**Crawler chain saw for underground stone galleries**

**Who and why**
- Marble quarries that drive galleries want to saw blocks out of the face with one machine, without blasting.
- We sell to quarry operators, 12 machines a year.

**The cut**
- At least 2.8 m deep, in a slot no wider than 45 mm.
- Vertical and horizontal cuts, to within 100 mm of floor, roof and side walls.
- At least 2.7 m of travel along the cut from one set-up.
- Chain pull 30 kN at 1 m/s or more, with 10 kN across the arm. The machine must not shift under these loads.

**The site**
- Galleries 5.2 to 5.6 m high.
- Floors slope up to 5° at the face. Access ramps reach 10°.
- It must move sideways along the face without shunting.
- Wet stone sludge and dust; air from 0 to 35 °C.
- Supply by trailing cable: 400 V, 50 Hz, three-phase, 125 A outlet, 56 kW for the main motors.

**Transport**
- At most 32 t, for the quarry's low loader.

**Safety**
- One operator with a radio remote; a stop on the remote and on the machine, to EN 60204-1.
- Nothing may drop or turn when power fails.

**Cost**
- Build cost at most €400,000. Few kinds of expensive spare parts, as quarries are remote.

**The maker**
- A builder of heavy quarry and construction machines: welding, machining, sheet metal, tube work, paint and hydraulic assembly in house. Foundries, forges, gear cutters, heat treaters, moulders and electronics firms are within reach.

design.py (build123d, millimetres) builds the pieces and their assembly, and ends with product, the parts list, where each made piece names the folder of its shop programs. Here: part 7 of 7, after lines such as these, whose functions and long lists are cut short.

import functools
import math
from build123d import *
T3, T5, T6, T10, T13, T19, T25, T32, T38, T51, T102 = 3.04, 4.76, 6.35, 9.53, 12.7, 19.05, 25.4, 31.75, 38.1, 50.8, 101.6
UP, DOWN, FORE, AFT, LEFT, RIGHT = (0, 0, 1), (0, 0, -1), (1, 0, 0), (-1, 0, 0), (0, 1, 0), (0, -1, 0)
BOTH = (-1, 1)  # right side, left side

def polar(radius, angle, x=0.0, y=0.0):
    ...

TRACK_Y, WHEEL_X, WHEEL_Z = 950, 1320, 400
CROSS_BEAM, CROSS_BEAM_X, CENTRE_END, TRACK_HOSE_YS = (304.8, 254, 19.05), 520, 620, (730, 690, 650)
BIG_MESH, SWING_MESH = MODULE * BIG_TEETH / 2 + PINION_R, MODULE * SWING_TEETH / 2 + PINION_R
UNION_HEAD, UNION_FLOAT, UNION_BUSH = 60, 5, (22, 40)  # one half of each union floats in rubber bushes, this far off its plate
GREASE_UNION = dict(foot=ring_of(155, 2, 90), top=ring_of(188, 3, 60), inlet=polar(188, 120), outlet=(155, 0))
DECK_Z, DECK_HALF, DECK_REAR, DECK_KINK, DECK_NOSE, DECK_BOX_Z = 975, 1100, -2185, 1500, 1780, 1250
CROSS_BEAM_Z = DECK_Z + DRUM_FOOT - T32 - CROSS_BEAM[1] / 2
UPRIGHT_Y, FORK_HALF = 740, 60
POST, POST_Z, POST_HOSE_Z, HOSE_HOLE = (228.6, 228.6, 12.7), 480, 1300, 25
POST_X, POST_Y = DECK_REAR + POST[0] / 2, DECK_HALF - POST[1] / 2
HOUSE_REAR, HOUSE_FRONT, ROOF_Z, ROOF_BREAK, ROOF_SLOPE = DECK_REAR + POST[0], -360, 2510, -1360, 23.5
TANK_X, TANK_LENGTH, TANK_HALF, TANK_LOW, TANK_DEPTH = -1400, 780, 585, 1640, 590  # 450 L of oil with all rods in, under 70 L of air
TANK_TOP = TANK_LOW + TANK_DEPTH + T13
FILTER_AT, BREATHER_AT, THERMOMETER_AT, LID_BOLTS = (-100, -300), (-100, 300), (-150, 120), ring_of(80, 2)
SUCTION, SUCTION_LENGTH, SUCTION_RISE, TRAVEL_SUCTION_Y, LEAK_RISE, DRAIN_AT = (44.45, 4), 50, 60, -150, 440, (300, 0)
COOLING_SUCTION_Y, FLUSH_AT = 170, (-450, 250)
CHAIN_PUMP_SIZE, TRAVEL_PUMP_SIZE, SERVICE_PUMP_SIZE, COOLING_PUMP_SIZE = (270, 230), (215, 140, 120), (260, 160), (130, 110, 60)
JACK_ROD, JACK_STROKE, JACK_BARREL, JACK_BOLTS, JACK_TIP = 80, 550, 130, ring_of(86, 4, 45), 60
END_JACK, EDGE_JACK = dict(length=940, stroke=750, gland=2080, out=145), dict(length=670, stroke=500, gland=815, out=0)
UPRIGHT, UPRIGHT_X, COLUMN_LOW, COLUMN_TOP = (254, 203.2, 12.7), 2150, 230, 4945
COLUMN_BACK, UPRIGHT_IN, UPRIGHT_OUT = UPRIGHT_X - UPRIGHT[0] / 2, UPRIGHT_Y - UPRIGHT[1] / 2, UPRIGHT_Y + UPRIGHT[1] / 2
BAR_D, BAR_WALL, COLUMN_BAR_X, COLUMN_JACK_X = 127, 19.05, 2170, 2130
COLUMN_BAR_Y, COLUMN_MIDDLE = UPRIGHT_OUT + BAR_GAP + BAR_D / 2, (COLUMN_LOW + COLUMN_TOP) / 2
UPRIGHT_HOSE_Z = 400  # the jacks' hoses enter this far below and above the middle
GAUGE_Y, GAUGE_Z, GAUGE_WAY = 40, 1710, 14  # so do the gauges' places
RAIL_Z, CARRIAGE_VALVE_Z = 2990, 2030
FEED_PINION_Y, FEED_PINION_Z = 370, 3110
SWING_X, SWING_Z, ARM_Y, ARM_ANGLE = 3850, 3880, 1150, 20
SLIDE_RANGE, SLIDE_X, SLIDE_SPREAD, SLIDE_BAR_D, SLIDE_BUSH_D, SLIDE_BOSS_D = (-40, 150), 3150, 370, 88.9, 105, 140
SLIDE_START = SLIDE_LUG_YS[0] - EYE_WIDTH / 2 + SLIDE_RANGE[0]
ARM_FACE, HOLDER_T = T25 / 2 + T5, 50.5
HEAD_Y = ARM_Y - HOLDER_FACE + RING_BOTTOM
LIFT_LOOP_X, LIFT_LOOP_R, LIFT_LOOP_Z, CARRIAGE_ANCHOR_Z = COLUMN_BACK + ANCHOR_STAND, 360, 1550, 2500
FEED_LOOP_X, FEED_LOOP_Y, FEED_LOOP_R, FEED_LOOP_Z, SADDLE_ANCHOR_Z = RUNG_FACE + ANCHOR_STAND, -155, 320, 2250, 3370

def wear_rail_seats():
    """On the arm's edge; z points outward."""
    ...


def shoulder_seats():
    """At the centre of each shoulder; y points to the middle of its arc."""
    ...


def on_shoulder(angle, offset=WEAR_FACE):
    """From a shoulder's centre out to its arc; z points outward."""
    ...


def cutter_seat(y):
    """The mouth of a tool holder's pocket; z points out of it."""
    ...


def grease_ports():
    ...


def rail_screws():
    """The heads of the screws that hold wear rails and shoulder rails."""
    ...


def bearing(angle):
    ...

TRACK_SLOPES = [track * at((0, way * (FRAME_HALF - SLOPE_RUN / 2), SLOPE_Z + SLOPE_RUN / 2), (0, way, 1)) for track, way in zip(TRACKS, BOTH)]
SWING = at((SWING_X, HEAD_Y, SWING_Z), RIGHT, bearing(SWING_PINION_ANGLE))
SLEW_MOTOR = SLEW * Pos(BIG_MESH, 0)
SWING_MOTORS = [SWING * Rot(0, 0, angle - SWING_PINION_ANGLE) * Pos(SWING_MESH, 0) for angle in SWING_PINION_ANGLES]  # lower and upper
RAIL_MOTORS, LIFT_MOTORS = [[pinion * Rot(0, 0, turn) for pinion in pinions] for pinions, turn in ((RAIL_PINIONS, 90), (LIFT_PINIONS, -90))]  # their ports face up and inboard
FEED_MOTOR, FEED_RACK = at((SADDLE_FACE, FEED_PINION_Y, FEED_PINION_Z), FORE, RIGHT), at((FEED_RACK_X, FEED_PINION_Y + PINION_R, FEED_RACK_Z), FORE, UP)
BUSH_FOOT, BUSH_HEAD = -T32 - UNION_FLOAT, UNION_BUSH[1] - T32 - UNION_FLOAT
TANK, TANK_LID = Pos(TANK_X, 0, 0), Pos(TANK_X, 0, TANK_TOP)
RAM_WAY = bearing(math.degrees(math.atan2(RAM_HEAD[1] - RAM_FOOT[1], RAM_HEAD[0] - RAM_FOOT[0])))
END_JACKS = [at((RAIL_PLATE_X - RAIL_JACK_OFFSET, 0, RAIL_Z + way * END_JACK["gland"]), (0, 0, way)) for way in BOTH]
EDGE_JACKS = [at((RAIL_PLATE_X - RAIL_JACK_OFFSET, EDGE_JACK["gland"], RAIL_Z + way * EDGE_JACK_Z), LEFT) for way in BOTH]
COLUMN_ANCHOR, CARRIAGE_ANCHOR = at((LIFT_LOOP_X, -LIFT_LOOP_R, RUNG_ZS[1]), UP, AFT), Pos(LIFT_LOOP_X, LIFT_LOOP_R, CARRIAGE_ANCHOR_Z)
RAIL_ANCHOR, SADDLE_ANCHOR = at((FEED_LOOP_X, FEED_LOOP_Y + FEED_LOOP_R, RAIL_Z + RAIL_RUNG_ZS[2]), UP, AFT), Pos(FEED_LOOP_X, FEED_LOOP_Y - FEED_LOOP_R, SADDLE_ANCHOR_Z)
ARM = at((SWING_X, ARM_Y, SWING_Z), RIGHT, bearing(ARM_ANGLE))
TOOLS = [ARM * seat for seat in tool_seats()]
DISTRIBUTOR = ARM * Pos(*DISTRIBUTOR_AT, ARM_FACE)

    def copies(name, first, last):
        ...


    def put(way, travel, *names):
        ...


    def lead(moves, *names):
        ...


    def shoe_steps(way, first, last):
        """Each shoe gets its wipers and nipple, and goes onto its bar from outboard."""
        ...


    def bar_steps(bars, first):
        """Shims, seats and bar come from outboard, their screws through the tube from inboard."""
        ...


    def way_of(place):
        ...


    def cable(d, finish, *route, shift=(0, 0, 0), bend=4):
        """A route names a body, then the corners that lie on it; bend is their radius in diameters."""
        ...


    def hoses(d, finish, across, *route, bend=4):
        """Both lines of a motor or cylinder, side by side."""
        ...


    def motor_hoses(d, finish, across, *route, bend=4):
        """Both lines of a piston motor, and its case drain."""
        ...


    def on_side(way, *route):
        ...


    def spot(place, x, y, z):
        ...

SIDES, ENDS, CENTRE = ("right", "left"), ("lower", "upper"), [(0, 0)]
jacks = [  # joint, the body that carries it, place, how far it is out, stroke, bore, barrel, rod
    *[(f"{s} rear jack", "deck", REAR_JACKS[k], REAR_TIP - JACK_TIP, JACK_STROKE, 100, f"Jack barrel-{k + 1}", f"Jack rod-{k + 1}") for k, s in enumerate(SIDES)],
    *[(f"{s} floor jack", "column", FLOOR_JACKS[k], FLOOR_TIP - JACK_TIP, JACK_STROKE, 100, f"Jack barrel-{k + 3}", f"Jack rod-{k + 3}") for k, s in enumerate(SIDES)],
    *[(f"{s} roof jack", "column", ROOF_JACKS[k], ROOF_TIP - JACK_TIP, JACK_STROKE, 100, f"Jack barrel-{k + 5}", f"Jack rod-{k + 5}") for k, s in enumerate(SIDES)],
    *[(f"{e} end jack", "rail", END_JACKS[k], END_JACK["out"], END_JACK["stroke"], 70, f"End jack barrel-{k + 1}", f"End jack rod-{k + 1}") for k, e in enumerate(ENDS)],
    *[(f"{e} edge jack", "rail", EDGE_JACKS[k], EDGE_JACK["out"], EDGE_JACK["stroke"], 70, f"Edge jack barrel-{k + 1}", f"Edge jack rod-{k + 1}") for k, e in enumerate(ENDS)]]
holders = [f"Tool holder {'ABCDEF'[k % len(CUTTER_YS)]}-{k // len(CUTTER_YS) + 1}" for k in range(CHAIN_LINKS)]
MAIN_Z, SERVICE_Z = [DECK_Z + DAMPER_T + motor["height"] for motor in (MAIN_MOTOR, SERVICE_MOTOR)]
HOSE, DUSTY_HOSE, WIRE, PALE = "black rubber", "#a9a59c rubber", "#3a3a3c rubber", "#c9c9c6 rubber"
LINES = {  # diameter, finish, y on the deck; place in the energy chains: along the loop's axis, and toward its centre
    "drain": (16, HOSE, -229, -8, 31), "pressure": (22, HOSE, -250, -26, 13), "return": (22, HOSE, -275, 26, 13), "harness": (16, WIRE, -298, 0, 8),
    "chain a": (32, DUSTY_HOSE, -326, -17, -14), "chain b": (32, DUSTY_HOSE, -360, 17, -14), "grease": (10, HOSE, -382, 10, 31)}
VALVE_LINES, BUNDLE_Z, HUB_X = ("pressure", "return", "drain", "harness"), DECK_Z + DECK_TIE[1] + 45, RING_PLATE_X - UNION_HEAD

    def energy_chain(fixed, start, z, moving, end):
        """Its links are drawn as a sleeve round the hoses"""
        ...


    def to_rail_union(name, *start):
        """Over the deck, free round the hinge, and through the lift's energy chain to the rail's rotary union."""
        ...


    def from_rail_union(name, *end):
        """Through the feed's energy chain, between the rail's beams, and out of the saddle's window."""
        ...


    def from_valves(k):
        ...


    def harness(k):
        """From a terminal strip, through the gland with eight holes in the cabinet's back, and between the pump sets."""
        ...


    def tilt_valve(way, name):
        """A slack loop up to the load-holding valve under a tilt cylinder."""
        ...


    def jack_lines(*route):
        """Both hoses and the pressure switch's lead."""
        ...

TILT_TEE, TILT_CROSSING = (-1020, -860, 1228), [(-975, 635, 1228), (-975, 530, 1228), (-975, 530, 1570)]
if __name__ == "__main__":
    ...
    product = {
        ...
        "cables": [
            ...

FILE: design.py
            *[cable(25, HOSE, "deck", (-470 + 25 * way, -220, MAIN_Z + 30), (-470 + 25 * way, -70, MAIN_Z + 30), (-470 + 25 * way, -70, 1560),
                    *on_side(way, (-470, 330, 1560), (-620, 480, 1560), (-680, 560, 1320), (-990, 650, 1300), (-990, 990, 1300), (-990, 990, 1125))) for way in BOTH],
            *[cable(8, HOSE, "deck", (-590 + 10 * way, -220, MAIN_Z + 90), (-590 + 10 * way, -160, MAIN_Z + 90), (-590 + 10 * way, -160, 1590),
                    *on_side(way, (-645, 470, 1590), (-705, 545, 1345), (-1045, 620, 1325), (-1045, 1005, 1325), (-1045, 1005, 1125))) for way in BOTH],  # load sense of the track sections
            cable(25, HOSE, "deck", (-770, -355, MAIN_Z + 60), (-770, -535, MAIN_Z + 60), (-770, FLUSH_AT[0], TANK_LOW + FLUSH_AT[1]), (-960, FLUSH_AT[0], TANK_LOW + FLUSH_AT[1]), bend=3),  # the chain's flushing oil
            cable(38, HOSE, "deck", (-960, COOLING_SUCTION_Y, TANK_LOW + SUCTION_RISE), (-715, COOLING_SUCTION_Y, TANK_LOW + SUCTION_RISE), (-715, 310, 1400), (-715, 310, SERVICE_Z + COOLING_PUMP_SIZE[2]), bend=3),
            *[cable(22, HOSE, "deck", (-650, 310 + 15 * way, SERVICE_Z), (-512, 310 + 15 * way, SERVICE_Z + 20), (-570, 310 + 15 * way, 1480), (-560, 310 + 15 * way, 2000),
                    *on_side(way, (-560, 990, 2000), (-1455, 990, 2000)), bend=3) for way in BOTH],  # cooling pump to coolers
            cable(16, HOSE, "deck", (-830, 362, SERVICE_Z + 50), (-830, 600, 1260), (-905, 960, 1240), (-905, 960, 1125)),
            *[cable(16, HOSE, *on_side(way, "deck", (-1060, 930, 1125), (-1060, 930, 1800), (-860, 930, TANK_LOW + LEAK_RISE), (-860, 9, TANK_LOW + LEAK_RISE), (-960, 9, TANK_LOW + LEAK_RISE))) for way in BOTH],
            *[cable(22, HOSE, "deck", (-830 + 15 * way, 258, SERVICE_Z), (-830 + 15 * way, 120, SERVICE_Z), (-830 + 15 * way, 120, 1480), (-510, 120, 1480), *on_side(way, (-495, 420, 1480), (-560, 520, 1290), (-880, 620, 1290), (-880, 990, 1290), (-880, 990, 1125))) for way in BOTH],
            *[cable(25, HOSE, *on_side(way, "deck", (-1160, 990, 1125), (-1160, 990, 1500), (-1350, 990, 1950), (-1455, 990, 1950))) for way in BOTH],
            *[cable(25, HOSE, *on_side(way, "deck", (-1480, 990, 2334), (-1480, 990, 2440), (-1480, 780, 2440), (-1330, 500, TANK_TOP + 60)), *last, spot(TANK_LID, FILTER_AT[0], FILTER_AT[1] + way * 62, 60))
              for way, last in zip(BOTH, ([(-1500, -520, TANK_TOP + 60)], [(-1330, 0, TANK_TOP + 60), (-1500, -100, TANK_TOP + 60)]))],
            # tracks, through the rotary union; slew; tilt; jacks
            *[line for way in BOTH for line in motor_hoses(22, HOSE, FORE, *on_side(way, "deck", (-960, 940, 1125), (-960, 940, 1270), (-900, 560, 1270), (-450, 460, 1215), (-100, 300, 1260), (0, 22, 1260),
                                                                                    (0, 22, DECK_Z + UNION_HEAD)))],
            *[cable(d, HOSE, *on_side(way, "undercarriage", (x, 49, CROSS_BEAM_Z), (x, y, CROSS_BEAM_Z), (-850, y, CROSS_BEAM_Z), (-1080, y, WHEEL_Z), (-1200, y, WHEEL_Z)), bend=8)
              for way in BOTH for y, (d, x) in zip(TRACK_HOSE_YS, ((22, 35), (22, 0), (10, -35)))],
            *motor_hoses(16, HOSE, FORE, "deck", (-930, 990, 1125), (-930, 990, 1310), (-860, 560, 1310), (-450, 500, 1250), (400, 330, 1230), (BIG_MESH, 260, 1312), spot(SLEW_MOTOR, 0, 122, 337)),
            *hoses(16, HOSE, (1, 1, 0), "deck", (-1020, -990, 1125), (-1020, -990, TILT_TEE[2]), TILT_TEE, bend=3),  # one section works both tilt cylinders, through a tee in each line
            *hoses(16, HOSE, (1, 1, 0), "deck", TILT_TEE, *tilt_valve(-1, "right"), bend=3),
            *hoses(16, HOSE, (1, 1, 0), "deck", TILT_TEE, *on_side(-1, *TILT_CROSSING), *TILT_CROSSING[::-1], *tilt_valve(1, "left"), bend=3),
            *[cable(6, WIRE, *on_side(way, "deck", (-1085, 975, 1125), (-1085, 975, 1215), (-1060, 830, 1240)), *tilt_valve(way, s), shift=(0, way * 22, 0), bend=6) for way, s in zip(BOTH, SIDES)],  # their transducers
            *[line for way in BOTH for line in jack_lines(*on_side(way, "deck", (-1110, POST_Y, 1125), (-1110, POST_Y, POST_HOSE_Z), (POST_X, POST_Y, POST_HOSE_Z), (POST_X, POST_Y, POST_Z + JACK_STROKE + 140)))],
            *[line for way in BOTH for up in BOTH for z, end in [(COLUMN_MIDDLE + up * UPRIGHT_HOSE_Z, COLUMN_MIDDLE + up * (COLUMN_TOP - COLUMN_MIDDLE + T25 - JACK_STROKE - 140))] for line in jack_lines(*on_side(
                way, "deck", (-860, 940, 1125), (-860, 940, 1270), (-860, UPRIGHT_Y, 1270), (-800, UPRIGHT_Y, 1000), (1350, UPRIGHT_Y, 1000), (1600, UPRIGHT_Y, 1400), "column", (1860, 600, 1650),
                (1885 - 35 * up, 575, 1900), (1885 - 35 * up, 575, z), (1885 - 35 * up, UPRIGHT_Y, z), (COLUMN_JACK_X, UPRIGHT_Y, z), (COLUMN_JACK_X, UPRIGHT_Y, end)))],
            *[cable(6, HOSE, *on_side(way, "column", (COLUMN_BACK, UPRIGHT_Y + GAUGE_Y, z), (COLUMN_BACK + 35, UPRIGHT_Y + GAUGE_Y, z), (COLUMN_BACK + 35, UPRIGHT_Y + GAUGE_Y, z + up * 50),
                                      (*polar(JACK_BARREL / 2, 145, COLUMN_JACK_X, UPRIGHT_Y), z + up * 90)), bend=3) for way in BOTH for up in BOTH for z in [COLUMN_MIDDLE + up * GAUGE_Z]],  # the jacks' gauges
            # the bundle to the carriage and the head
            energy_chain("column", COLUMN_ANCHOR, LIFT_LOOP_Z, "carriage", CARRIAGE_ANCHOR),
            energy_chain("rail", RAIL_ANCHOR, FEED_LOOP_Z, "saddle", SADDLE_ANCHOR),
            *[to_rail_union(name, *start) for name, start in zip(VALVE_LINES, (from_valves(0), from_valves(1), from_valves(2), harness(4)))],
            *[from_rail_union(name, (3330, -500 - 20 * k, 3570), (3130, -515 - 23 * k, 3620), (3130, -515 - 23 * k, 3780)) for k, name in enumerate(VALVE_LINES)],
            *[cable(d, finish, "carriage", (LIFT_LOOP_X + u, LIFT_LOOP_R - v, 2570 + 25 * k), (x, 325, 2570 + 25 * k), (x, 325, CARRIAGE_VALVE_Z), (x, 170, CARRIAGE_VALVE_Z))
              for k, name in enumerate(VALVE_LINES) for x, (d, finish, _, u, v) in [(2195 + 23 * k, LINES[name])]],
            *[line for k, name in enumerate(("chain a", "chain b")) for line in (
                to_rail_union(name, "deck", (-640 - 50 * k, -355, BUNDLE_Z), (-640 - 50 * k, -490 - 36 * k, BUNDLE_Z), (-300, -420 - 36 * k, BUNDLE_Z)),
                from_rail_union(name, (3560 + 36 * k, -440, 3440), (3800 + 36 * k, -300, 2950), "head", (3832 + 36 * k, 60, 3200), (3832 + 36 * k, 100, SWING_Z), (3832 + 36 * k, HEAD_Y - 540, SWING_Z)))],
            # grease: from the pump through the rail's union and the swing's union to the distributor, and on to both shoulders of the arm
            to_rail_union("grease", "deck", (105, 970, 1330), (0, 970, 1330), (0, 560, 1330), (60, 300, 1330), (60, -200, 1330), (250, -382, 1260)),
            from_rail_union("grease", (3450, -400, 3000), "head", (3900, 300, 3150), spot(SWING, *GREASE_UNION["inlet"], 250), spot(SWING, *GREASE_UNION["inlet"], BUSH_FOOT)),
            cable(6, HOSE, "arm", *[spot(ARM, x, y, ARM_FACE + 7) for x, y in ((GREASE_UNION["outlet"][0] + 10, 0), (230, 0), (400, 280), (560, 280))], spot(DISTRIBUTOR, -25, -10, 15)),
            *[cable(5, HOSE, "arm", *start, spot(ARM, *port, 50), spot(ARM, *port, T25 / 2)) for port, start in zip(grease_ports(), (
                *[[spot(DISTRIBUTOR, u, 30, 30), spot(DISTRIBUTOR, u, 78 + u, 30)] for u in (-12, 0, 12)],
                *[[spot(DISTRIBUTOR, 25, u, 30), spot(ARM, 815 + u, 280 + u, 90), spot(ARM, 815 + u, -280 - u, 90), spot(ARM, 700 + u, -340 - u, 50)] for u in (-8, 0, 8)]))],
            cable(12, DUSTY_HOSE, "saddle", (3120, -565, 3780), (3120, -565, 3600), (3560, -460, 3440), (3780, -330, 2980), "head", (3790, 100, 3230), (3790, 160, 3700), (3850, 300, 3720), (3850, 480, 3720),
                  (3850, 480, SWING_Z - 95), bend=8),  # the chain motor's case drain
            # from the carriage's and the head's valve banks; each gearmotor's encoder lead runs beside its hoses
            *[line for way, motor in zip(BOTH, LIFT_MOTORS) for route in [("carriage", (2245, way * 112, CARRIAGE_VALVE_Z - 50), (2245, way * 112, 1860), (2560, way * 180, 1860))] for line in (
                *motor_hoses(16, DUSTY_HOSE, AFT, *route, spot(motor, 0, 280, 337), spot(motor, 0, 122, 337)), cable(8, WIRE, *route, spot(motor, 0, 200, 408), spot(motor, 0, 35, 408)))],
            *[line for way, motor in zip(BOTH, RAIL_MOTORS) for route in [("carriage", (2245, way * 25, CARRIAGE_VALVE_Z + 50), (2245, way * 25, 2620))] for line in (
                *motor_hoses(16, HOSE, FORE, *route, spot(motor, 0, 245, 337), spot(motor, 0, 122, 337)), cable(8, WIRE, *route, spot(motor, 0, 245, 408), spot(motor, 0, 35, 408)))],
            # the rail's jacks, through its union: each end jack has two ways of it, and the edge jacks share two, so that they press alike; all four have a pressure switch's lead
            *[line for k in range(3) for line in hoses(8, HOSE, LEFT, "carriage", (2250, -100 - 20 * k, CARRIAGE_VALVE_Z + 50), (2250, -100 - 20 * k, 2200), (2250, -325, 2200 + 20 * k), (2230 + 20 * k, -325, 2800),
                                                       (2250, 20 * k - 20, RAIL_Z - 58), (HUB_X, 20 * k - 20, RAIL_Z - 58))],
            *[line for way, end, edge in zip(BOTH, END_JACKS, EDGE_JACKS) for line in (
                *hoses(8, HOSE, LEFT, "rail", (2888, -25, RAIL_Z + way * 85), (2888, -125, RAIL_Z + way * 230), (2888, -125, RAIL_Z + way * 1280), (2715, -125, RAIL_Z + way * 1280), (2715, -45, RAIL_Z + way * 1280)),
                cable(5, WIRE, "rail", (2888, -12, RAIL_Z + way * 89), (2888, -113, RAIL_Z + way * 235), (2888, -113, RAIL_Z + way * 1265), (2715, -113, RAIL_Z + way * 1265), (2715, -45, RAIL_Z + way * 1265)),
                *jack_lines("rail", (2896, -50, RAIL_Z + way * 73), (2896, -160, RAIL_Z + way * 230), (2896, -160, RAIL_Z + way * 1900), (2640, -160, RAIL_Z + way * 1900), (2640, 200, RAIL_Z + way * 1900),
                            spot(edge, -90, 0, 140 - EDGE_JACK["length"]), spot(edge, -45, 0, 140 - EDGE_JACK["length"])))],
            *[line for route in [("saddle", (3140, -590, 3780), (3140, -590, 3600), (3500, -500, 3560), "head", (3600, 100, 3300))] for line in (
                *motor_hoses(16, DUSTY_HOSE, FORE, *route, *[spot(SWING_MOTORS[0], 0, y, z) for y, z in ((330, 500), (260, 337), (108, 337))], bend=8),
                *[cable(8, WIRE, *route, spot(motor, 0, 0, 560), spot(motor, 0, 0, 420), shift=(0, 8 * k, 8 * k), bend=20) for k, motor in enumerate(SWING_MOTORS)])],
            *motor_hoses(16, DUSTY_HOSE, FORE, "head", spot(SWING_MOTORS[0], 0, 150, 337), spot(SWING_MOTORS[0], 0, 150, 480), (3600, 440, 3700),
                         *[spot(SWING_MOTORS[1], 0, y, z) for y, z in ((260, 480), (260, 337), (108, 337))]),  # one section works both swing gearmotors, through a tee in each line
            *[line for route in [("saddle", (3100, -510, 3780), (3100, -510, 3620), (3400, -560, 3480))] for line in (
                *motor_hoses(16, DUSTY_HOSE, FORE, *route, (3560, -300, 2900), (3387, FEED_PINION_Y, 2820), spot(FEED_MOTOR, 0, 122, 337), bend=10), cable(8, WIRE, *route, (3600, -200, FEED_PINION_Z), (3600, FEED_PINION_Y, FEED_PINION_Z), spot(FEED_MOTOR, 0, 0, 420), bend=20))],
            *hoses(10, HOSE, FORE, "saddle", (3150, -515, 3780), (3150, -515, 3650), (3150, -250, 3650), (3150, -250, SWING_Z), (SLIDE_X, SLIDE_START, SWING_Z)),
            cable(5, WIRE, "saddle", (3150, -506, 3780), (3150, -506, 3659), (3150, -259, 3659), (3150, -259, SWING_Z + 9), (SLIDE_X, SLIDE_START, SWING_Z + 9), bend=8),  # the slide's transducer
        ],
        "order": [  # a chain that is "wound" is laid round its wheels and closed with a last pin; doors are hung with the latch open, not slid in
            {"put": ["Cross beam-1"]},
            put(UP, 50, "Cross beam-2"),
            put(UP, 50, "Centre plate-1"),
            put(RIGHT, 50, "Track inner plate-1"),
            put(LEFT, 50, "Track inner plate-2"),
            put(UP, 50, "Track top-1", "Track top-2"),
            put(FORE, 50, "Bulkhead-1", "Bulkhead-2"),
            put(RIGHT, 50, "Track outer plate-1"),
            put(LEFT, 50, "Track outer plate-2"),

            *[put(way_of(slope), 50, f"Track slope-{k + 1}") for k, slope in enumerate(TRACK_SLOPES)],
            put(RIGHT, 50, "Idler cover-1"),
            put(LEFT, 50, "Idler cover-2"),
            put(DOWN, 50, *copies("Roller bar", 1, 4)),
            put(DOWN, 50, "Idler guide-1", "Idler guide-2", "Idler guide-5", "Idler guide-6"),
            put(UP, 50, "Idler guide-3", "Idler guide-4", "Idler guide-7", "Idler guide-8"),
            put(DOWN, 50, "Belly plate-1"),
            *[lead([(way, 20), (out, 50)], f"{name}-{k + 1}") for k, way in enumerate((LEFT, RIGHT)) for name, out in (("Motor guard", AFT), ("Guard floor", DOWN), ("Guard cheek", AFT))],
            put(UP, 50, "Drum-1"),
            put(UP, 50, "Ring seat-1"),
            put(FORE, 1100, "Idler yoke-1", "Idler wheel-1"),
            put(FORE, 1100, "Idler yoke-2", "Idler wheel-2"),
            put(AFT, 100, *copies("Bolt M20x60", 1, 4)),
            put(DOWN, 100, "Roller shaft-1", "Roller shell-1"),
            put(DOWN, 100, "Roller shaft-2", "Roller shell-2"),
            put(DOWN, 100, "Roller shaft-3", "Roller shell-3"),
            put(DOWN, 100, "Roller shaft-4", "Roller shell-4"),
            put(DOWN, 100, "Roller shaft-5", "Roller shell-5"),
            put(DOWN, 100, "Roller shaft-6", "Roller shell-6"),
            put(DOWN, 250, "Roller shaft-7", "Roller shell-7"),
            put(DOWN, 100, "Roller shaft-8", "Roller shell-8"),
            put(DOWN, 100, "Roller shaft-9", "Roller shell-9"),
            put(DOWN, 100, "Roller shaft-10", "Roller shell-10"),
            put(DOWN, 100, "Roller shaft-11", "Roller shell-11"),
            put(DOWN, 100, "Roller shaft-12", "Roller shell-12"),
            put(DOWN, 100, "Roller shaft-13", "Roller shell-13"),
            put(DOWN, 250, "Roller shaft-14", "Roller shell-14"),
            put(DOWN, 150, *copies("Bolt M16x50", 1, 56)),
            put(RIGHT, 200, "Final drive case-1", "Final drive hub-1"),
            put(LEFT, 200, "Final drive case-2", "Final drive hub-2"),
            lead([(LEFT, 220), (UP, 50)], *copies("Bolt M16x55", 1, 10)),
            lead([(RIGHT, 220), (UP, 50)], *copies("Bolt M16x55", 11, 20)),
            put(UP, 50, "Guard lid-1", "Guard lid-2"),
            lead([(LEFT, 50), (UP, 50)], *copies("Bolt M12x30", 1, 6)),
            lead([(RIGHT, 50), (UP, 50)], *copies("Bolt M12x30", 7, 12)),
            put(RIGHT, 300, "Track sprocket-1"),
            put(LEFT, 300, "Track sprocket-2"),
            put(RIGHT, 300, *copies("Bolt M16x55", 21, 30)),
            put(LEFT, 300, *copies("Bolt M16x55", 31, 40)),
            {"put": ["Track chain-1", "Track chain-2"], "in_place": "wound"},
            put(UP, 250, "Union body-1", "Union spindle-1"),
            put(UP, 450, *copies("Bolt M12x45", 1, 4)),
            put(UP, 250, *copies("Dowel", 1, 2)),
            put(UP, 250, "Big ring gear-1", "Big ring inner-1"),
            put(UP, 150, *copies("Bolt M20x110", 1, 24)),
            {"group": "deck frame", "steps": [
                {"put": ["Deck floor-1"]},
                put(DOWN, 50, "Ring bed-1"),
                put(DOWN, 50, "Ring guard-1"),
                put(UP, 50, "Deck wing-1", "Deck wing-2"),
                put(RIGHT, 50, "Deck web-1"),
                put(LEFT, 50, *copies("Deck web", 2, 4)),
                put(RIGHT, 50, "Fork boss-1", "Fork boss-5"),
                lead([(LEFT, 60), (UP, 50)], "Fork boss-2", "Fork boss-6"),
                put(LEFT, 50, "Fork boss-3", "Fork boss-7"),
                lead([(RIGHT, 60), (UP, 50)], "Fork boss-4", "Fork boss-8"),
                put(UP, 50, "Deck tie-1", "Deck tie-2"),
                put(UP, 300, *copies("Deck rib", 1, 4)),
                put(UP, 50, "Hose clamp-1"),
                put(UP, 50, "Harness clamp-1"),
                put(AFT, 50, "Sill-1"),
                put(UP, 500, "Right post-1"),
                put(UP, 500, "Left post-1"),
                put(DOWN, 50, "Post foot-1", "Post foot-2"),
                put(UP, 50, "Post cap-1", "Post cap-2"),
                put(UP, 50, "Lintel-1"),
                put(RIGHT, 50, "Lifting lug-1"),
                put(LEFT, 50, "Lifting lug-2"),
                put(AFT, 50, "Rear filler-1", "Rear filler-2"),
                put(AFT, 50, "Remote shelf-1"),
                put(AFT, 50, "Remote rim-1"),
                put(AFT, 50, "Pocket floor-1"),
                put(AFT, 50, "Rear pocket-1"),
                put(RIGHT, 50, "Housing side-1"),
                put(LEFT, 50, "Housing side-2"),
                put(UP, 500, "Housing front-1"),
                put(RIGHT, 50, "Deck side-1"),
                put(LEFT, 50, "Left deck side-1"),
                put(RIGHT, 300, "Deck cradle-1"),
                put(LEFT, 300, "Deck cradle-2"),
                put(UP, 50, "Deck top-1", "Deck top-2"),
                put(UP, 50, "Cooler shelf-1", "Cooler shelf-2"),
                put(UP, 50, "Roof rail-1", "Roof rail-4"),
                put(bearing(90 - ROOF_SLOPE), 50, "Roof rail-2", "Roof rail-3", "Roof rail-5", "Roof rail-6"),
                put(AFT, 50, "Boom plate-1"),
                put(UP, 50, "Cable boom-1"),
                put(AFT, 50, "Boom cap-1"),
                put(DOWN, 50, *copies("Dowel", 3, 4)),
                lead([(UP, 500), (LEFT, 600), (UP, 50)], "Side weight-1"),
                lead([(UP, 500), (RIGHT, 600), (UP, 50)], "Side weight-2"),
                put(DOWN, 100, *copies("Bolt M20x60", 11, 14)),
                put(DOWN, 400, "Counterweight-1"),
                put(UP, 100, *copies("Bolt M20x60", 5, 10)),
            ]},
            put(UP, 600, "@deck frame"),
            put(AFT, 550, "Cable cleat-1", "Cable cleat-2"),
            put(AFT, 50, "Grommet-1", "Grommet-2"),
            put(UP, 100, *copies("Bolt M20x90", 1, 24)),
            put(UP, 150, *copies("Union bush", 1, 3)),
            put(UP, 150, *copies("Bolt M10x60", 1, 3)),
            put(UP, 200, "Gearmotor-1", "Pinion-1"),
            put(UP, 500, *copies("Bolt M16x50", 57, 68)),
            put(UP, 500, *copies("Dowel", 5, 6)),
            put(UP, 50, "Inclinometer-1"),
            put(UP, 100, "Bolt M6x12-1", "Bolt M6x12-2"),
            put(DOWN, 650, "Jack barrel-1", "Jack rod-1"),
            put(DOWN, 650, "Jack barrel-2", "Jack rod-2"),
            put(DOWN, 450, *copies("Bolt M16x50", 69, 76)),
            put(DOWN, 50, "Jack foot-1", "Jack foot-2"),
            put(DOWN, 150, "Shoulder screw-1", "Shoulder screw-2"),
            put(RAM_WAY, 3350, "Tilt barrel-1", "Tilt rod-1"),
            put(RAM_WAY, 3350, "Tilt barrel-2", "Tilt rod-2"),
            put(RIGHT, 500, "Pin-1"),
            put(LEFT, 500, "Pin-2"),
            put(UP, 50, "Pin washer-1", "Pin washer-2"),
            lead([(LEFT, 60), (UP, 50)], "Bolt M16x40-1"),
            lead([(RIGHT, 60), (UP, 50)], "Bolt M16x40-2"),
            put(UP, 50, "Main damping rail-1", "Main damping rail-2"),
            put(UP, 50, "Service damping rail-1", "Service damping rail-2"),
            put(UP, 100, *copies("Bolt M12x30", 13, 20)),
            {"group": "main pump set", "steps": [
                {"put": ["Main motor-1", "Main motor shaft-1"]},
                put(FORE, 100, "Main coupling-1"),
                put(FORE, 200, "Main bell housing-1"),
                lead([(AFT, 60), (LEFT, 200)], *copies("Bolt M16x45", 1, 2), *copies("Bolt M16x45", 7, 8)),
                lead([(AFT, 60), (RIGHT, 200)], *copies("Bolt M16x45", 3, 6)),
                put(FORE, 100, "Chain pump-1", "Chain pump shaft-1"),
                put(FORE, 550, "Bolt M16x45-9", "Bolt M16x45-10"),
            ]},
            put(UP, 50, "@main pump set"),
            put(UP, 550, *copies("Bolt M16x40", 3, 6)),
            {"group": "service pump set", "steps": [
                {"put": ["Service motor-1", "Service motor shaft-1"]},
                put(FORE, 100, "Service coupling-1"),
                put(FORE, 200, "Service bell housing-1"),
                put(AFT, 550, *copies("Bolt M16x45", 11, 14)),
                put(FORE, 100, "Service pump-1", "Service pump shaft-1"),
                put(FORE, 300, "Bolt M12x40-1", "Bolt M12x40-2"),
            ]},
            put(UP, 50, "@service pump set"),
            put(UP, 400, *copies("Bolt M12x35", 1, 4)),
            {"group": "oil tank", "steps": [
                {"put": ["Tank shell-1"]},
                put(RIGHT, 50, "Tank end-1"),
                put(LEFT, 50, "Tank end-2"),
                put(DOWN, 50, "Tank foot-1", "Tank foot-2"),
                put(UP, 50, "Tank lid-1"),
                put(FORE, 50, *copies("Suction stub", 1, 6)),
                put(DOWN, 50, "Drain boss-1"),
                put(DOWN, 50, "Drain plug-1"),
                put(UP, 350, "Return filter-1"),
                put(UP, 250, "Filler breather-1"),
                put(UP, 400, "Oil temperature sensor-1"),
                put(UP, 150, *copies("Bolt M10x20", 1, 4)),
            ]},
            put(UP, 550, "@oil tank"),
            lead([(UP, 60), (AFT, 50)], *copies("Bolt M16x45", 15, 18)),
            lead([(UP, 160), (RIGHT, 250)], "Valve bank-1"),
            lead([(UP, 160), (LEFT, 250)], "Valve bank-2"),
            lead([(UP, 200), (RIGHT, 100)], "Bolt M10x30-1", "Bolt M10x30-3"),
            put(UP, 200, "Bolt M10x30-2", "Bolt M10x30-4", "Bolt M10x30-5", "Bolt M10x30-7"),
            lead([(UP, 200), (LEFT, 100)], "Bolt M10x30-6", "Bolt M10x30-8"),
            put(UP, 50, "Oil cooler-1", "Oil cooler-2"),
            put(UP, 500, *copies("Bolt M10x25", 1, 4)),
            {"group": "cabinet", "steps": [
                {"put": ["Cabinet-1"]},
                put(FORE, 50, "Gland M25-1"),
                put(FORE, 50, "Gland M50-1"),
                put(FORE, 50, "Gland M63-1"),
            ]},
            put(AFT, 50, "@cabinet"),
            lead([(RIGHT, 50), (UP, 50)], "Gland M20-1"),
            lead([(LEFT, 50), (UP, 50)], "Gland M20-3"),
            lead([(LEFT, 50), (UP, 50)], "Gland M20-2"),
            lead([(RIGHT, 50), (UP, 50)], "Gland M25-2"),
            lead([(LEFT, 50), (UP, 50)], "Gland M25-3", "Gland M25-4"),
            lead([(RIGHT, 60), (UP, 50)], "Gland M50-2"),
            lead([(UP, 190), (AFT, 250)], *copies("Bolt M10x25", 5, 8)),
            {"group": "switch panel", "steps": [
                {"put": ["Mounting plate-1"]},
                put(AFT, 50, "Isolator-1"),
                put(AFT, 50, "Earth fault relay-1"),
                put(AFT, 50, "Main starter-1"),
                put(AFT, 50, "Service starter-1"),
                put(AFT, 50, "Power supply-1"),
                put(AFT, 50, "Safety relay-1"),
                put(AFT, 50, "PLC-1"),
                put(AFT, 50, "Radio receiver-1"),
                put(AFT, 50, "Grease starter-1"),
                put(AFT, 50, "Circuit breakers-1"),
                put(AFT, 50, "Valve contactor-1"),
                put(AFT, 50, "Earth bar-1"),
                put(AFT, 50, "Terminal strip-1", "Terminal strip-2"),
                put(AFT, 50, *copies("Grommet", 3, 5)),
                put(AFT, 250, *copies("Cap screw M5x10", 1, 28)),
                put(AFT, 50, *copies("Board spacer", 1, 30)),
                put(AFT, 50, *copies("Driver board", 1, 5)),
                put(AFT, 50, *copies("Cap screw M3x14", 1, 30)),
            ]},
            put(AFT, 300, "@switch panel"),
            put(AFT, 300, *copies("Bolt M8x16", 1, 4)),
            put(AFT, 50, "Mullion-1"),
            put(AFT, 50, "Flush screw M6x16-1", "Flush screw M6x16-2"),
            put(UP, 50, "Front hatch-1"),
            put(FORE, 50, *copies("Bolt M8x12", 1, 5)),
            {"group": "roof", "steps": [
                {"put": ["Roof-1"]},
                put(UP, 100, "Roof stub-1", "Roof stub-2"),
                put(bearing(90 - ROOF_SLOPE), 50, "Stub cap-1", "Stub cap-2"),
            ]},
            put(UP, 450, "@roof"),
            put(UP, 50, "Bolt M10x25-9", "Bolt M10x25-10", "Bolt M10x25-15", "Bolt M10x25-16"),
            put(bearing(90 - ROOF_SLOPE), 50, *copies("Bolt M10x25", 11, 14), *copies("Bolt M10x25", 17, 20)),
            put(UP, 50, "Roof hatch-1"),
            put(UP, 50, *copies("Bolt M6x10", 1, 4)),
            {"group": "right rear door", "steps": [
                {"put": ["Rear door-1"]},
                put(RIGHT, 50, "Vent grille-1"),
                put(RIGHT, 50, "Rear door frame-1"),
                put(LEFT, 50, "Latch case-1", "Latch cam-1"),
                put(RIGHT, 50, "Cap screw M5x10-29", "Cap screw M5x10-30"),
                put(RIGHT, 50, "Hinge leaf-1", "Hinge base-1"),
                put(RIGHT, 50, "Hinge leaf-2", "Hinge base-2"),
                put(RIGHT, 50, *copies("Cap screw M5x10", 33, 36)),
            ]},
            lead([(AFT, 24), (RIGHT, 250)], "@right rear door"),
            {"group": "left rear door", "steps": [
                {"put": ["Rear door-2"]},
                put(LEFT, 50, "Vent grille-2"),
                put(LEFT, 50, "Rear door frame-2"),
                put(RIGHT, 50, "Latch case-2", "Latch cam-2"),
                put(LEFT, 50, "Cap screw M5x10-31", "Cap screw M5x10-32"),
                put(LEFT, 50, "Hinge leaf-3", "Hinge base-3"),
                put(LEFT, 50, "Hinge leaf-4", "Hinge base-4"),
                put(LEFT, 50, *copies("Cap screw M5x10", 37, 40)),
            ]},
            lead([(AFT, 24), (LEFT, 250)], "@left rear door"),
            {"group": "right front door", "steps": [
                {"put": ["Front door-1"]},
                put(RIGHT, 50, "Front door frame-1"),
                put(LEFT, 50, "Latch case-3", "Latch cam-3"),
                put(RIGHT, 50, "Cap screw M5x10-41", "Cap screw M5x10-42"),
                put(RIGHT, 50, "Hinge leaf-5", "Hinge base-5"),
                put(RIGHT, 50, "Hinge leaf-6", "Hinge base-6"),
                put(RIGHT, 50, *copies("Cap screw M5x10", 45, 48)),
            ]},
            lead([(FORE, 24), (RIGHT, 250)], "@right front door"),
            {"group": "left front door", "steps": [
                {"put": ["Front door-2"]},
                put(LEFT, 50, "Front door frame-2"),
                put(RIGHT, 50, "Latch case-4", "Latch cam-4"),
                put(LEFT, 50, "Cap screw M5x10-43", "Cap screw M5x10-44"),
                put(LEFT, 50, "Hinge leaf-7", "Hinge base-7"),
                put(LEFT, 50, "Hinge leaf-8", "Hinge base-8"),
                put(LEFT, 50, *copies("Cap screw M5x10", 49, 52)),
            ]},
            lead([(FORE, 24), (LEFT, 250)], "@left front door"),
            {"group": "right cabinet door", "steps": [
                {"put": ["Right cabinet door-1"]},
                put(FORE, 50, "Door gasket-1"),
                put(AFT, 100, *copies("Pilot lamp", 1, 9)),
                put(AFT, 100, *copies("Selector switch", 1, 3)),
                put(AFT, 100, "Stop button-1"),
                put(FORE, 100, *copies("Control nut", 1, 13)),
                put(FORE, 50, "Latch case-5", "Latch cam-5"),
                put(AFT, 50, "Cap screw M5x10-53", "Cap screw M5x10-54"),
                put(AFT, 50, "Hinge leaf-9", "Hinge base-9"),
                put(AFT, 50, "Hinge leaf-10", "Hinge base-10"),
                put(AFT, 50, *copies("Cap screw M5x10", 55, 58)),
            ]},
            lead([(RIGHT, 27), (AFT, 1200)], "@right cabinet door"),
            {"group": "left cabinet door", "steps": [
                {"put": ["Left cabinet door-1"]},
                put(FORE, 50, "Door gasket-2"),
                put(AFT, 100, *copies("Pilot lamp", 10, 14)),
                put(AFT, 100, *copies("Selector switch", 4, 7)),
                put(FORE, 100, *copies("Control nut", 14, 22)),
                put(FORE, 50, "Latch case-6", "Latch cam-6"),
                put(AFT, 50, "Cap screw M5x10-59", "Cap screw M5x10-60"),
                put(AFT, 50, "Hinge leaf-11", "Hinge base-11"),
                put(AFT, 50, "Hinge leaf-12", "Hinge base-12"),
                put(AFT, 50, *copies("Cap screw M5x10", 61, 64)),
            ]},
            lead([(LEFT, 27), (AFT, 1200)], "@left cabinet door"),
            put(RIGHT, 100, *copies("Cap screw M5x10", 65, 68), *copies("Cap screw M5x10", 73, 76)),
            put(LEFT, 100, *copies("Cap screw M5x10", 69, 72), *copies("Cap screw M5x10", 77, 80)),
            put(AFT, 100, *copies("Cap screw M5x10", 81, 88)),
            put(AFT, 100, "Isolator handle-1"),
            put(AFT, 100, *copies("Cap screw M5x10", 89, 90)),
            put(RIGHT, 50, "Data plate-1"),
            put(LEFT, 50, "Data plate-2"),
            put(RIGHT, 50, *copies("Cap screw M5x10", 91, 94), "Cap screw M5x10-99", *copies("Cap screw M5x10", 101, 104)),
            put(LEFT, 50, *copies("Cap screw M5x10", 95, 98), "Cap screw M5x10-100", *copies("Cap screw M5x10", 105, 108)),
            put(UP, 50, "Lower slat-1"),
            put(UP, 50, "Slat spacer-1"),
            put(UP, 50, "Middle slat-1"),
            put(UP, 50, "Slat spacer-2"),
            put(UP, 50, "Upper slat-1"),
            {"group": "roof beam", "steps": [
                {"put": ["Roof beam-1"]},
                put(DOWN, 50, "Beacon shelf-1"),
                put(UP, 50, "Amber beacon-1"),
                put(UP, 50, "Red beacon-1"),
                put(UP, 50, "Antenna-1"),
                put(DOWN, 50, *copies("Bolt M10x25", 21, 23)),
                put(DOWN, 50, "Horn-1"),
                put(UP, 250, "Bolt M10x25-24"),
            ]},
            put(UP, 50, "@roof beam"),
            put(UP, 350, *copies("Cap screw M20x300", 1, 4)),
            lead([(UP, 170), (AFT, 50)], "Radio remote-1"),
            put(UP, 50, "Tool box-1"),
            put(UP, 50, "Tool tray-1"),
            put(LEFT, 200, "Grease pump-1"),
            put(UP, 250, *copies("Bolt M10x16", 1, 4)),
            put(UP, 700, "Bolt M10x20-5", "Bolt M10x20-6"),
            put(UP, 100, "Tool box lid-1"),
            {"group": "column", "steps": [
                {"put": ["Top tie-1"]},
                put(UP, 50, "Upright-1", "Upright-2"),
                put(UP, 50, *copies("Column rung", 1, 5)),
                put(RIGHT, 50, *copies("Rung cap", 1, 5)),
                put(LEFT, 50, *copies("Rung cap", 6, 10)),
                put(RIGHT, 50, "Hinge pad-1"),
                put(LEFT, 50, "Hinge pad-2"),
                put(AFT, 50, "Hose clamp-2"),
                put(FORE, 50, "Chain anchor-1"),
                put(DOWN, 50, "Column end-1", "Column end-2"),
                put(UP, 50, "Column end-3", "Column end-4"),
                put(FORE, 150, *copies("Lift rack bar", 1, 18)),
                put(RIGHT, 50, "Hinge lug-1"),
                put(LEFT, 50, "Hinge lug-2"),
                put(RIGHT, 100, "Eye boss-1"),
                put(LEFT, 100, "Eye boss-2"),
                put(RIGHT, 50, "Tilt lug-1"),
                put(LEFT, 50, *copies("Tilt lug", 2, 4)),
                put(RIGHT, 50, "Fork boss-9"),
                lead([(LEFT, 60), (AFT, 50)], "Fork boss-10"),
                put(LEFT, 50, "Fork boss-11"),
                lead([(RIGHT, 60), (AFT, 50)], "Fork boss-12"),
                put(AFT, 50, "Light bracket-1", "Light bracket-2"),
                put(RIGHT, 150, "Bush-1"),
                lead([(LEFT, 80), (AFT, 150)], "Bush-2"),
                put(LEFT, 150, "Bush-3"),
                lead([(RIGHT, 80), (AFT, 150)], "Bush-4"),
                put(AFT, 50, *copies("Grease nipple", 1, 2)),
                *bar_steps(copies("Column bar", 1, 2), 1),
                put(FORE, 50, "Rack-1", "Rack-2"),
                put(FORE, 150, *copies("Cap screw M16x80", 1, 18)),
                put(DOWN, 650, "Jack barrel-3", "Jack rod-3"),
                put(DOWN, 650, "Jack barrel-4", "Jack rod-4"),
                put(UP, 650, "Jack barrel-5", "Jack rod-5"),
                put(UP, 650, "Jack barrel-6", "Jack rod-6"),
                put(DOWN, 200, *copies("Bolt M16x50", 77, 84)),
                put(UP, 400, *copies("Bolt M16x50", 85, 92)),
                put(DOWN, 50, "Jack foot-3", "Jack foot-4"),
                put(UP, 50, "Jack foot-5", "Jack foot-6"),
                put(DOWN, 150, "Shoulder screw-3", "Shoulder screw-4"),
                put(UP, 150, "Shoulder screw-5", "Shoulder screw-6"),
                put(UP, 50, "Work light-1", "Work light-2"),
                lead([(DOWN, 40), (AFT, 50)], "Bolt M10x25-25", "Bolt M10x25-26"),
                put(AFT, 50, "Inclinometer-2"),
                put(AFT, 50, *copies("Jack gauge", 1, 4)),
                put(AFT, 150, *copies("Bolt M6x12", 3, 12)),
                put(RIGHT, 50, *copies("Cable clip", 1, 3)),
                put(LEFT, 50, *copies("Cable clip", 4, 6)),
                put(RIGHT, 50, *copies("Bolt M8x12", 6, 8)),
                put(LEFT, 50, *copies("Bolt M8x12", 9, 11)),
            ]},
            put(FORE, 250, "@column"),
            put(DOWN, 300, *copies("Hinge shim", 1, 4)),
            put(RIGHT, 250, "Pin-3"),
            put(LEFT, 250, "Pin-4"),
            put(DOWN, 50, "Pin washer-3", "Pin washer-4"),
            lead([(LEFT, 60), (DOWN, 50)], "Bolt M16x40-7"),
            lead([(RIGHT, 60), (DOWN, 50)], "Bolt M16x40-8"),
            put(RIGHT, 250, "Pin-5"),
            put(LEFT, 250, "Pin-6"),
            lead([(AFT, 120), (UP, 50)], "Pin washer-5", "Pin washer-6"),
            lead([(LEFT, 60), (UP, 50)], "Bolt M16x40-9"),
            lead([(RIGHT, 60), (UP, 50)], "Bolt M16x40-10"),
            *shoe_steps(RIGHT, 1, 8),
            *shoe_steps(LEFT, 9, 16),
            put(RIGHT, 50, *copies("Shoe shim", 1, 8)),
            put(LEFT, 50, *copies("Shoe shim", 9, 16)),
            {"group": "carriage and rail", "steps": [
                {"put": ["Ring plate-1"]},
                put(FORE, 50, "Ring bed-2"),
                put(RIGHT, 50, "Carriage web-1"),
                put(LEFT, 50, "Carriage web-2"),
                put(AFT, 50, "Carriage plate-1"),
                put(RIGHT, 50, "Carriage side-1"),
                put(LEFT, 50, "Carriage side-2"),
                put(DOWN, 550, "Carriage gusset-1", "Carriage gusset-2"),
                put(DOWN, 50, "Carriage lip-1", "Carriage lip-2"),
                put(UP, 700, *copies("Carriage gusset", 3, 8)),
                put(AFT, 50, "Carriage anchor-1"),
                put(FORE, 350, "Gearmotor-2", "Pinion-2"),
                put(FORE, 350, "Gearmotor-3", "Pinion-3"),
                put(FORE, 500, *copies("Bolt M16x50", 93, 116)),
                put(FORE, 500, *copies("Dowel", 7, 10)),
                put(AFT, 50, "Valve bank-3"),
                put(AFT, 200, *copies("Bolt M10x30", 9, 12)),
                {"group": "rail", "steps": [
                    {"put": ["Rail plate-1"]},
                    put(AFT, 50, "Drum-2"),
                    put(AFT, 50, "Ring seat-2"),
                    put(UP, 50, "Rail beam-1", "Rail beam-2"),
                    put(UP, 50, *copies("Rail rung", 1, 6)),
                    put(FORE, 50, "Chain guide-1"),
                    put(FORE, 50, "Chain anchor-2"),
                    put(FORE, 50, "Feed rack bar-1"),
                    put(DOWN, 50, "Rail end-1"),
                    put(UP, 50, "Rail end-2"),
                    put(AFT, 50, "Jack plate-1", "Jack plate-2"),
                    *bar_steps(copies("Rail bar", 1, 2), 19),
                    put(FORE, 50, "Rack-3"),
                    put(FORE, 150, *copies("Cap screw M16x80", 19, 27)),
                    put(DOWN, 50, "End jack barrel-1", "End jack rod-1"),
                    put(UP, 50, "End jack barrel-2", "End jack rod-2"),
                    put(LEFT, 50, "Edge jack barrel-1", "Edge jack rod-1"),
                    put(LEFT, 50, "Edge jack barrel-2", "Edge jack rod-2"),
                    put(AFT, 150, *copies("Bolt M16x45", 19, 34)),
                    put(DOWN, 50, "Rail jack foot-1"),
                    put(UP, 50, "Rail jack foot-2"),
                    put(LEFT, 50, "Rail jack foot-3", "Rail jack foot-4"),
                    put(DOWN, 100, "Cap screw M12x45-1"),
                    put(UP, 100, "Cap screw M12x45-2"),
                    put(LEFT, 100, "Cap screw M12x45-3", "Cap screw M12x45-4"),
                    put(AFT, 450, "Rail union body-1", "Rail union spindle-1"),
                    put(AFT, 450, *copies("Bolt M12x45", 5, 8)),
                    put(AFT, 250, *copies("Dowel", 11, 12)),
                    put(AFT, 250, "Big ring gear-2", "Big ring inner-2"),
                    put(AFT, 150, *copies("Bolt M20x110", 25, 48)),
                ]},
                put(FORE, 50, *copies("Dowel", 13, 14)),
                put(FORE, 300, "@rail"),
                put(AFT, 300, *copies("Bolt M20x90", 25, 48)),
                put(AFT, 300, *copies("Union bush", 4, 6)),
                put(AFT, 300, *copies("Bolt M10x60", 4, 6)),
                put(AFT, 350, "Gearmotor-4", "Pinion-4"),
                put(AFT, 350, "Gearmotor-5", "Pinion-5"),
                put(AFT, 500, *copies("Bolt M16x50", 117, 140)),
                put(AFT, 500, *copies("Dowel", 15, 18)),
            ]},
            put(FORE, 350, "@carriage and rail"),
            put(RIGHT, 100, *copies("Bolt M20x50", 1, 8)),
            put(LEFT, 100, *copies("Bolt M20x50", 9, 16)),
            *shoe_steps(RIGHT, 17, 20),
            *shoe_steps(LEFT, 21, 24),
            put(RIGHT, 50, *copies("Shoe shim", 17, 20)),
            put(LEFT, 50, *copies("Shoe shim", 21, 24)),
            {"group": "saddle", "steps": [
                {"put": ["Saddle plate-1"]},
                put(RIGHT, 50, "Saddle right side-1"),
                put(RIGHT, 50, "Side rib-1", "Side rib-2"),
                put(LEFT, 50, "Saddle left side-1"),
                put(DOWN, 50, "Saddle rib-1"),
                put(UP, 50, "Saddle rib-2"),
                put(RIGHT, 100, *copies("Bolt M10x40", 1, 2)),
                put(FORE, 50, "Slide bracket-1"),
                put(FORE, 50, "Head hose clamp-1"),
                put(AFT, 50, "Chain anchor-3"),
            ]},
            put(FORE, 200, "@saddle"),
            put(RIGHT, 100, *copies("Bolt M20x50", 17, 20)),
            put(LEFT, 100, *copies("Bolt M20x70", 1, 4)),
            put(FORE, 200, "Gearmotor-6", "Pinion-6"),
            put(FORE, 500, *copies("Bolt M16x50", 141, 152)),
            put(FORE, 500, *copies("Dowel", 19, 20)),
            {"group": "head", "steps": [
                {"put": ["Head back-1"]},
                put(LEFT, 50, "Head plate-1"),
                put(LEFT, 50, "Swing bed-1"),
                put(DOWN, 50, "Head shelf-1"),
                put(UP, 50, "Head shelf-2"),
                put(RIGHT, 50, "Inner slide lug-1"),
                put(LEFT, 50, "Outer slide lug-1"),
                put(RIGHT, 100, "Slide boss-1", "Slide boss-2"),
                put(LEFT, 100, "Slide boss-3", "Slide boss-4"),
                lead([(LEFT, 80), (AFT, 150)], "Slide bush-1", "Slide bush-3"),
                put(RIGHT, 150, "Slide bush-2", "Slide bush-4"),
                put(LEFT, 150, "Slide bush-5", "Slide bush-7"),
                lead([(RIGHT, 80), (AFT, 150)], "Slide bush-6", "Slide bush-8"),
                put(FORE, 50, *copies("Grease nipple", 27, 30)),
                put(LEFT, 50, *copies("Dowel", 23, 24)),
                put(RIGHT, 750, "Slide barrel-1", "Slide rod-1"),
                put(LEFT, 100, "Bolt M20x70-5"),
                {"group": "arm holder", "steps": [
                    {"put": ["Arm holder-1"]},
                    put(LEFT, 50, "Holder pad-1"),
                    put(bearing(ARM_ANGLE), 50, "Tension block-1"),
                    put(bearing(ARM_ANGLE + 180), 50, "Nut M24-1"),
                    put(bearing(ARM_ANGLE + 180), 200, "Bolt M24x140-1"),
                    put(RIGHT, 50, *copies("Dowel", 21, 22)),
                    put(RIGHT, 50, "Swing ring gear-1", "Swing ring inner-1"),
                    put(RIGHT, 150, *copies("Bolt M16x110", 1, 16)),
                    put(RIGHT, 200, "Grease union rotor-1", "Grease union stator-1"),
                    put(LEFT, 100, *copies("Bolt M10x70", 1, 2)),
                ]},
                put(LEFT, 100, "@arm holder"),
                put(RIGHT, 150, *copies("Bolt M16x90", 1, 16)),
                put(RIGHT, 150, *copies("Union bush", 7, 9)),
                put(RIGHT, 150, *copies("Bolt M10x60", 7, 9)),
                put(RIGHT, 200, "Gearmotor-7", "Pinion-7"),
                put(RIGHT, 200, "Gearmotor-8", "Pinion-8"),
                put(RIGHT, 650, "Chain motor-1", "Chain motor shaft-1"),
                put(RIGHT, 600, *copies("Bolt M16x50", 153, 188)),
                put(RIGHT, 600, *copies("Dowel", 25, 28)),
            ]},
            put(FORE, 200, "@head"),
            put(LEFT, 1500, "Slide bar-1", "Slide bar-2"),
            put(LEFT, 50, "Pin washer-7", "Pin washer-8"),
            put(FORE, 50, "Pin washer-9", "Pin washer-10"),
            put(LEFT, 50, "Bolt M16x40-11", "Bolt M16x40-12"),
            lead([(RIGHT, 60), (FORE, 50)], "Bolt M16x40-13", "Bolt M16x40-14"),
            put(RIGHT, 100, "Bolt M12x45-9"),
            lead([(RIGHT, 60), (FORE, 50)], "Bolt M12x45-10"),
            put(FORE, 50, "Valve bank-4"),
            put(FORE, 200, *copies("Bolt M10x30", 13, 16)),
            {"group": "valve hood", "steps": [
                {"put": ["Valve hood-1"]},
                put(UP, 450, "Hood post-1", "Hood post-2"),
                put(UP, 50, "Hood top-1"),
            ]},
            put(FORE, 200, "@valve hood"),
            put(FORE, 250, "Bolt M10x200-1", "Bolt M10x200-2"),
            put(LEFT, 50, "Chain sprocket-1"),
            put(LEFT, 50, *copies("Bolt M16x35", 1, 8)),
            {"group": "arm", "steps": [
                {"put": ["Arm-1"]},
                put(RIGHT, 50, "Arm skin-1"),
                put(LEFT, 50, "Arm skin-2"),
                put(RIGHT, 50, "Thrust lug-1"),
                put(RIGHT, 50, "Arm guide-1", "Arm guide-2"),
                *[put(way_of(ARM * seat), 50, f"Wear rail-{k + 1}") for k, seat in enumerate(wear_rail_seats())],
                *[put(way_of(ARM * seat * on_shoulder(0)), 50, f"Shoulder rail-{k + 1}") for k, seat in enumerate(shoulder_seats())],
                *[put(way_of(ARM * screw), 50, f"Flush screw M5x30-{k + 1}") for k, screw in enumerate(rail_screws())],
                put(RIGHT, 50, "Guide strip-1", "Guide strip-3", "Guide strip-5", "Guide strip-7", "Guide strip-10", "Guide strip-12", "Guide strip-14", "Guide strip-16"),
                put(LEFT, 50, "Guide strip-2", "Guide strip-4", "Guide strip-6", "Guide strip-8", "Guide strip-9", "Guide strip-11", "Guide strip-13", "Guide strip-15"),
                {"group": "nose", "steps": [
                    {"put": ["Nose hub-1"]},
                    put(LEFT, 50, "Nose bearing inner-1", "Nose bearing outer-1"),
                    put(LEFT, 50, "Nose wheel-1"),
                    put(LEFT, 50, "Nose spacer-1"),
                ]},
                put(FORE, 100, "@nose"),
                {"group": "inner nose plate", "steps": [{"put": ["Nose plate-1"]}, put(LEFT, 30, "Nose seal-1"), put(RIGHT, 30, "Nose nipple-1")]},
                put(RIGHT, 50, "@inner nose plate"),
                {"group": "outer nose plate", "steps": [{"put": ["Nose plate-2"]}, put(RIGHT, 30, "Nose seal-2"), put(LEFT, 30, "Nose nipple-2")]},
                put(LEFT, 50, "@outer nose plate"),
                put(RIGHT, 50, *copies("Dowel", 29, 30)),
                put(RIGHT, 50, *copies("Flush screw M6x16", 3, 5), *copies("Flush screw M6x16", 9, 11), *copies("Flush screw M6x16", 15, 17), *copies("Flush screw M6x16", 21, 23),
                    *copies("Flush screw M6x16", 30, 32), *copies("Flush screw M6x16", 36, 38), *copies("Flush screw M6x16", 42, 44), *copies("Flush screw M6x16", 48, 62)),
                put(LEFT, 50, *copies("Flush screw M6x16", 6, 8), *copies("Flush screw M6x16", 12, 14), *copies("Flush screw M6x16", 18, 20), *copies("Flush screw M6x16", 24, 29),
                    *copies("Flush screw M6x16", 33, 35), *copies("Flush screw M6x16", 39, 41), *copies("Flush screw M6x16", 45, 47), *copies("Flush screw M6x16", 63, 74)),
                put(RIGHT, 50, "Grease distributor-1"),
                put(RIGHT, 100, "Bolt M6x16-1", "Bolt M6x16-2"),
            ]},
            put(LEFT, 150, "@arm"),
            put(RIGHT, 50, *copies("Clamp plate", 1, 4)),
            put(RIGHT, 150, *copies("Bolt M24x120", 1, 4)),
            {"put": ["Cutting chain-1"], "in_place": "wound"},
            *[step for k, (holder, seat) in enumerate(zip(holders, TOOLS)) for step in (
                {"group": f"tool {k + 1}", "steps": [{"put": [holder]}, put(way_of(seat * cutter_seat(0)), 40, f"Cutter-{k + 1}")]},
                put(way_of(seat), 60, f"@tool {k + 1}"), put(way_of(seat), 60, f"Tool screw-{k + 1}"))],
        ],
        "show": [
            {"move": {"main pump": 1440, "service pump": 1440, "chain": 720, "feed": -900, "swing": -20}, "seconds": 1.5},
            {"move": {"chain": 1080, "swing": 70, "feed": -2000, "slide": 100}, "seconds": 1.2},
            {"move": {"rail": 90, "lift": 1000, "feed": -1500, "swing": 40}, "seconds": 1.5},
            {"move": {f"{end} edge jack": EDGE_JACK["stroke"] for end in ENDS}, "seconds": 0.5},
            {"move": {"chain": 2160, "swing": -20, "feed": 600}, "seconds": 1.5},
            {"move": {"swing": -110, "lift": -300, "feed": 700, "slide": 0, **{name: -out for name, _, _, out, *_ in jacks}}, "seconds": 1.2},
            {"move": {"tilt": -40, "slew": 90, "right track": 360, "left track": 360}, "seconds": 2},
        ],
        "tolerances": {"together": [["Nose plate", "Arm"]]},  # the dowel holes are reamed through the arm and both clamped plates, whose holes are then eased to a slip fit
        "spec": {
            "grams": 29.5e6, "volts": 400, "watts": 56000,
            "loads": [{"on": "Arm-1", "newtons": force, "way": bearing(ARM_ANGLE + turn), "at": spot(ARM, 2400, -200, 0)} for force, turn in ((30000, 0), (10000, 90))],  # chain pull and feed force
        },
    }
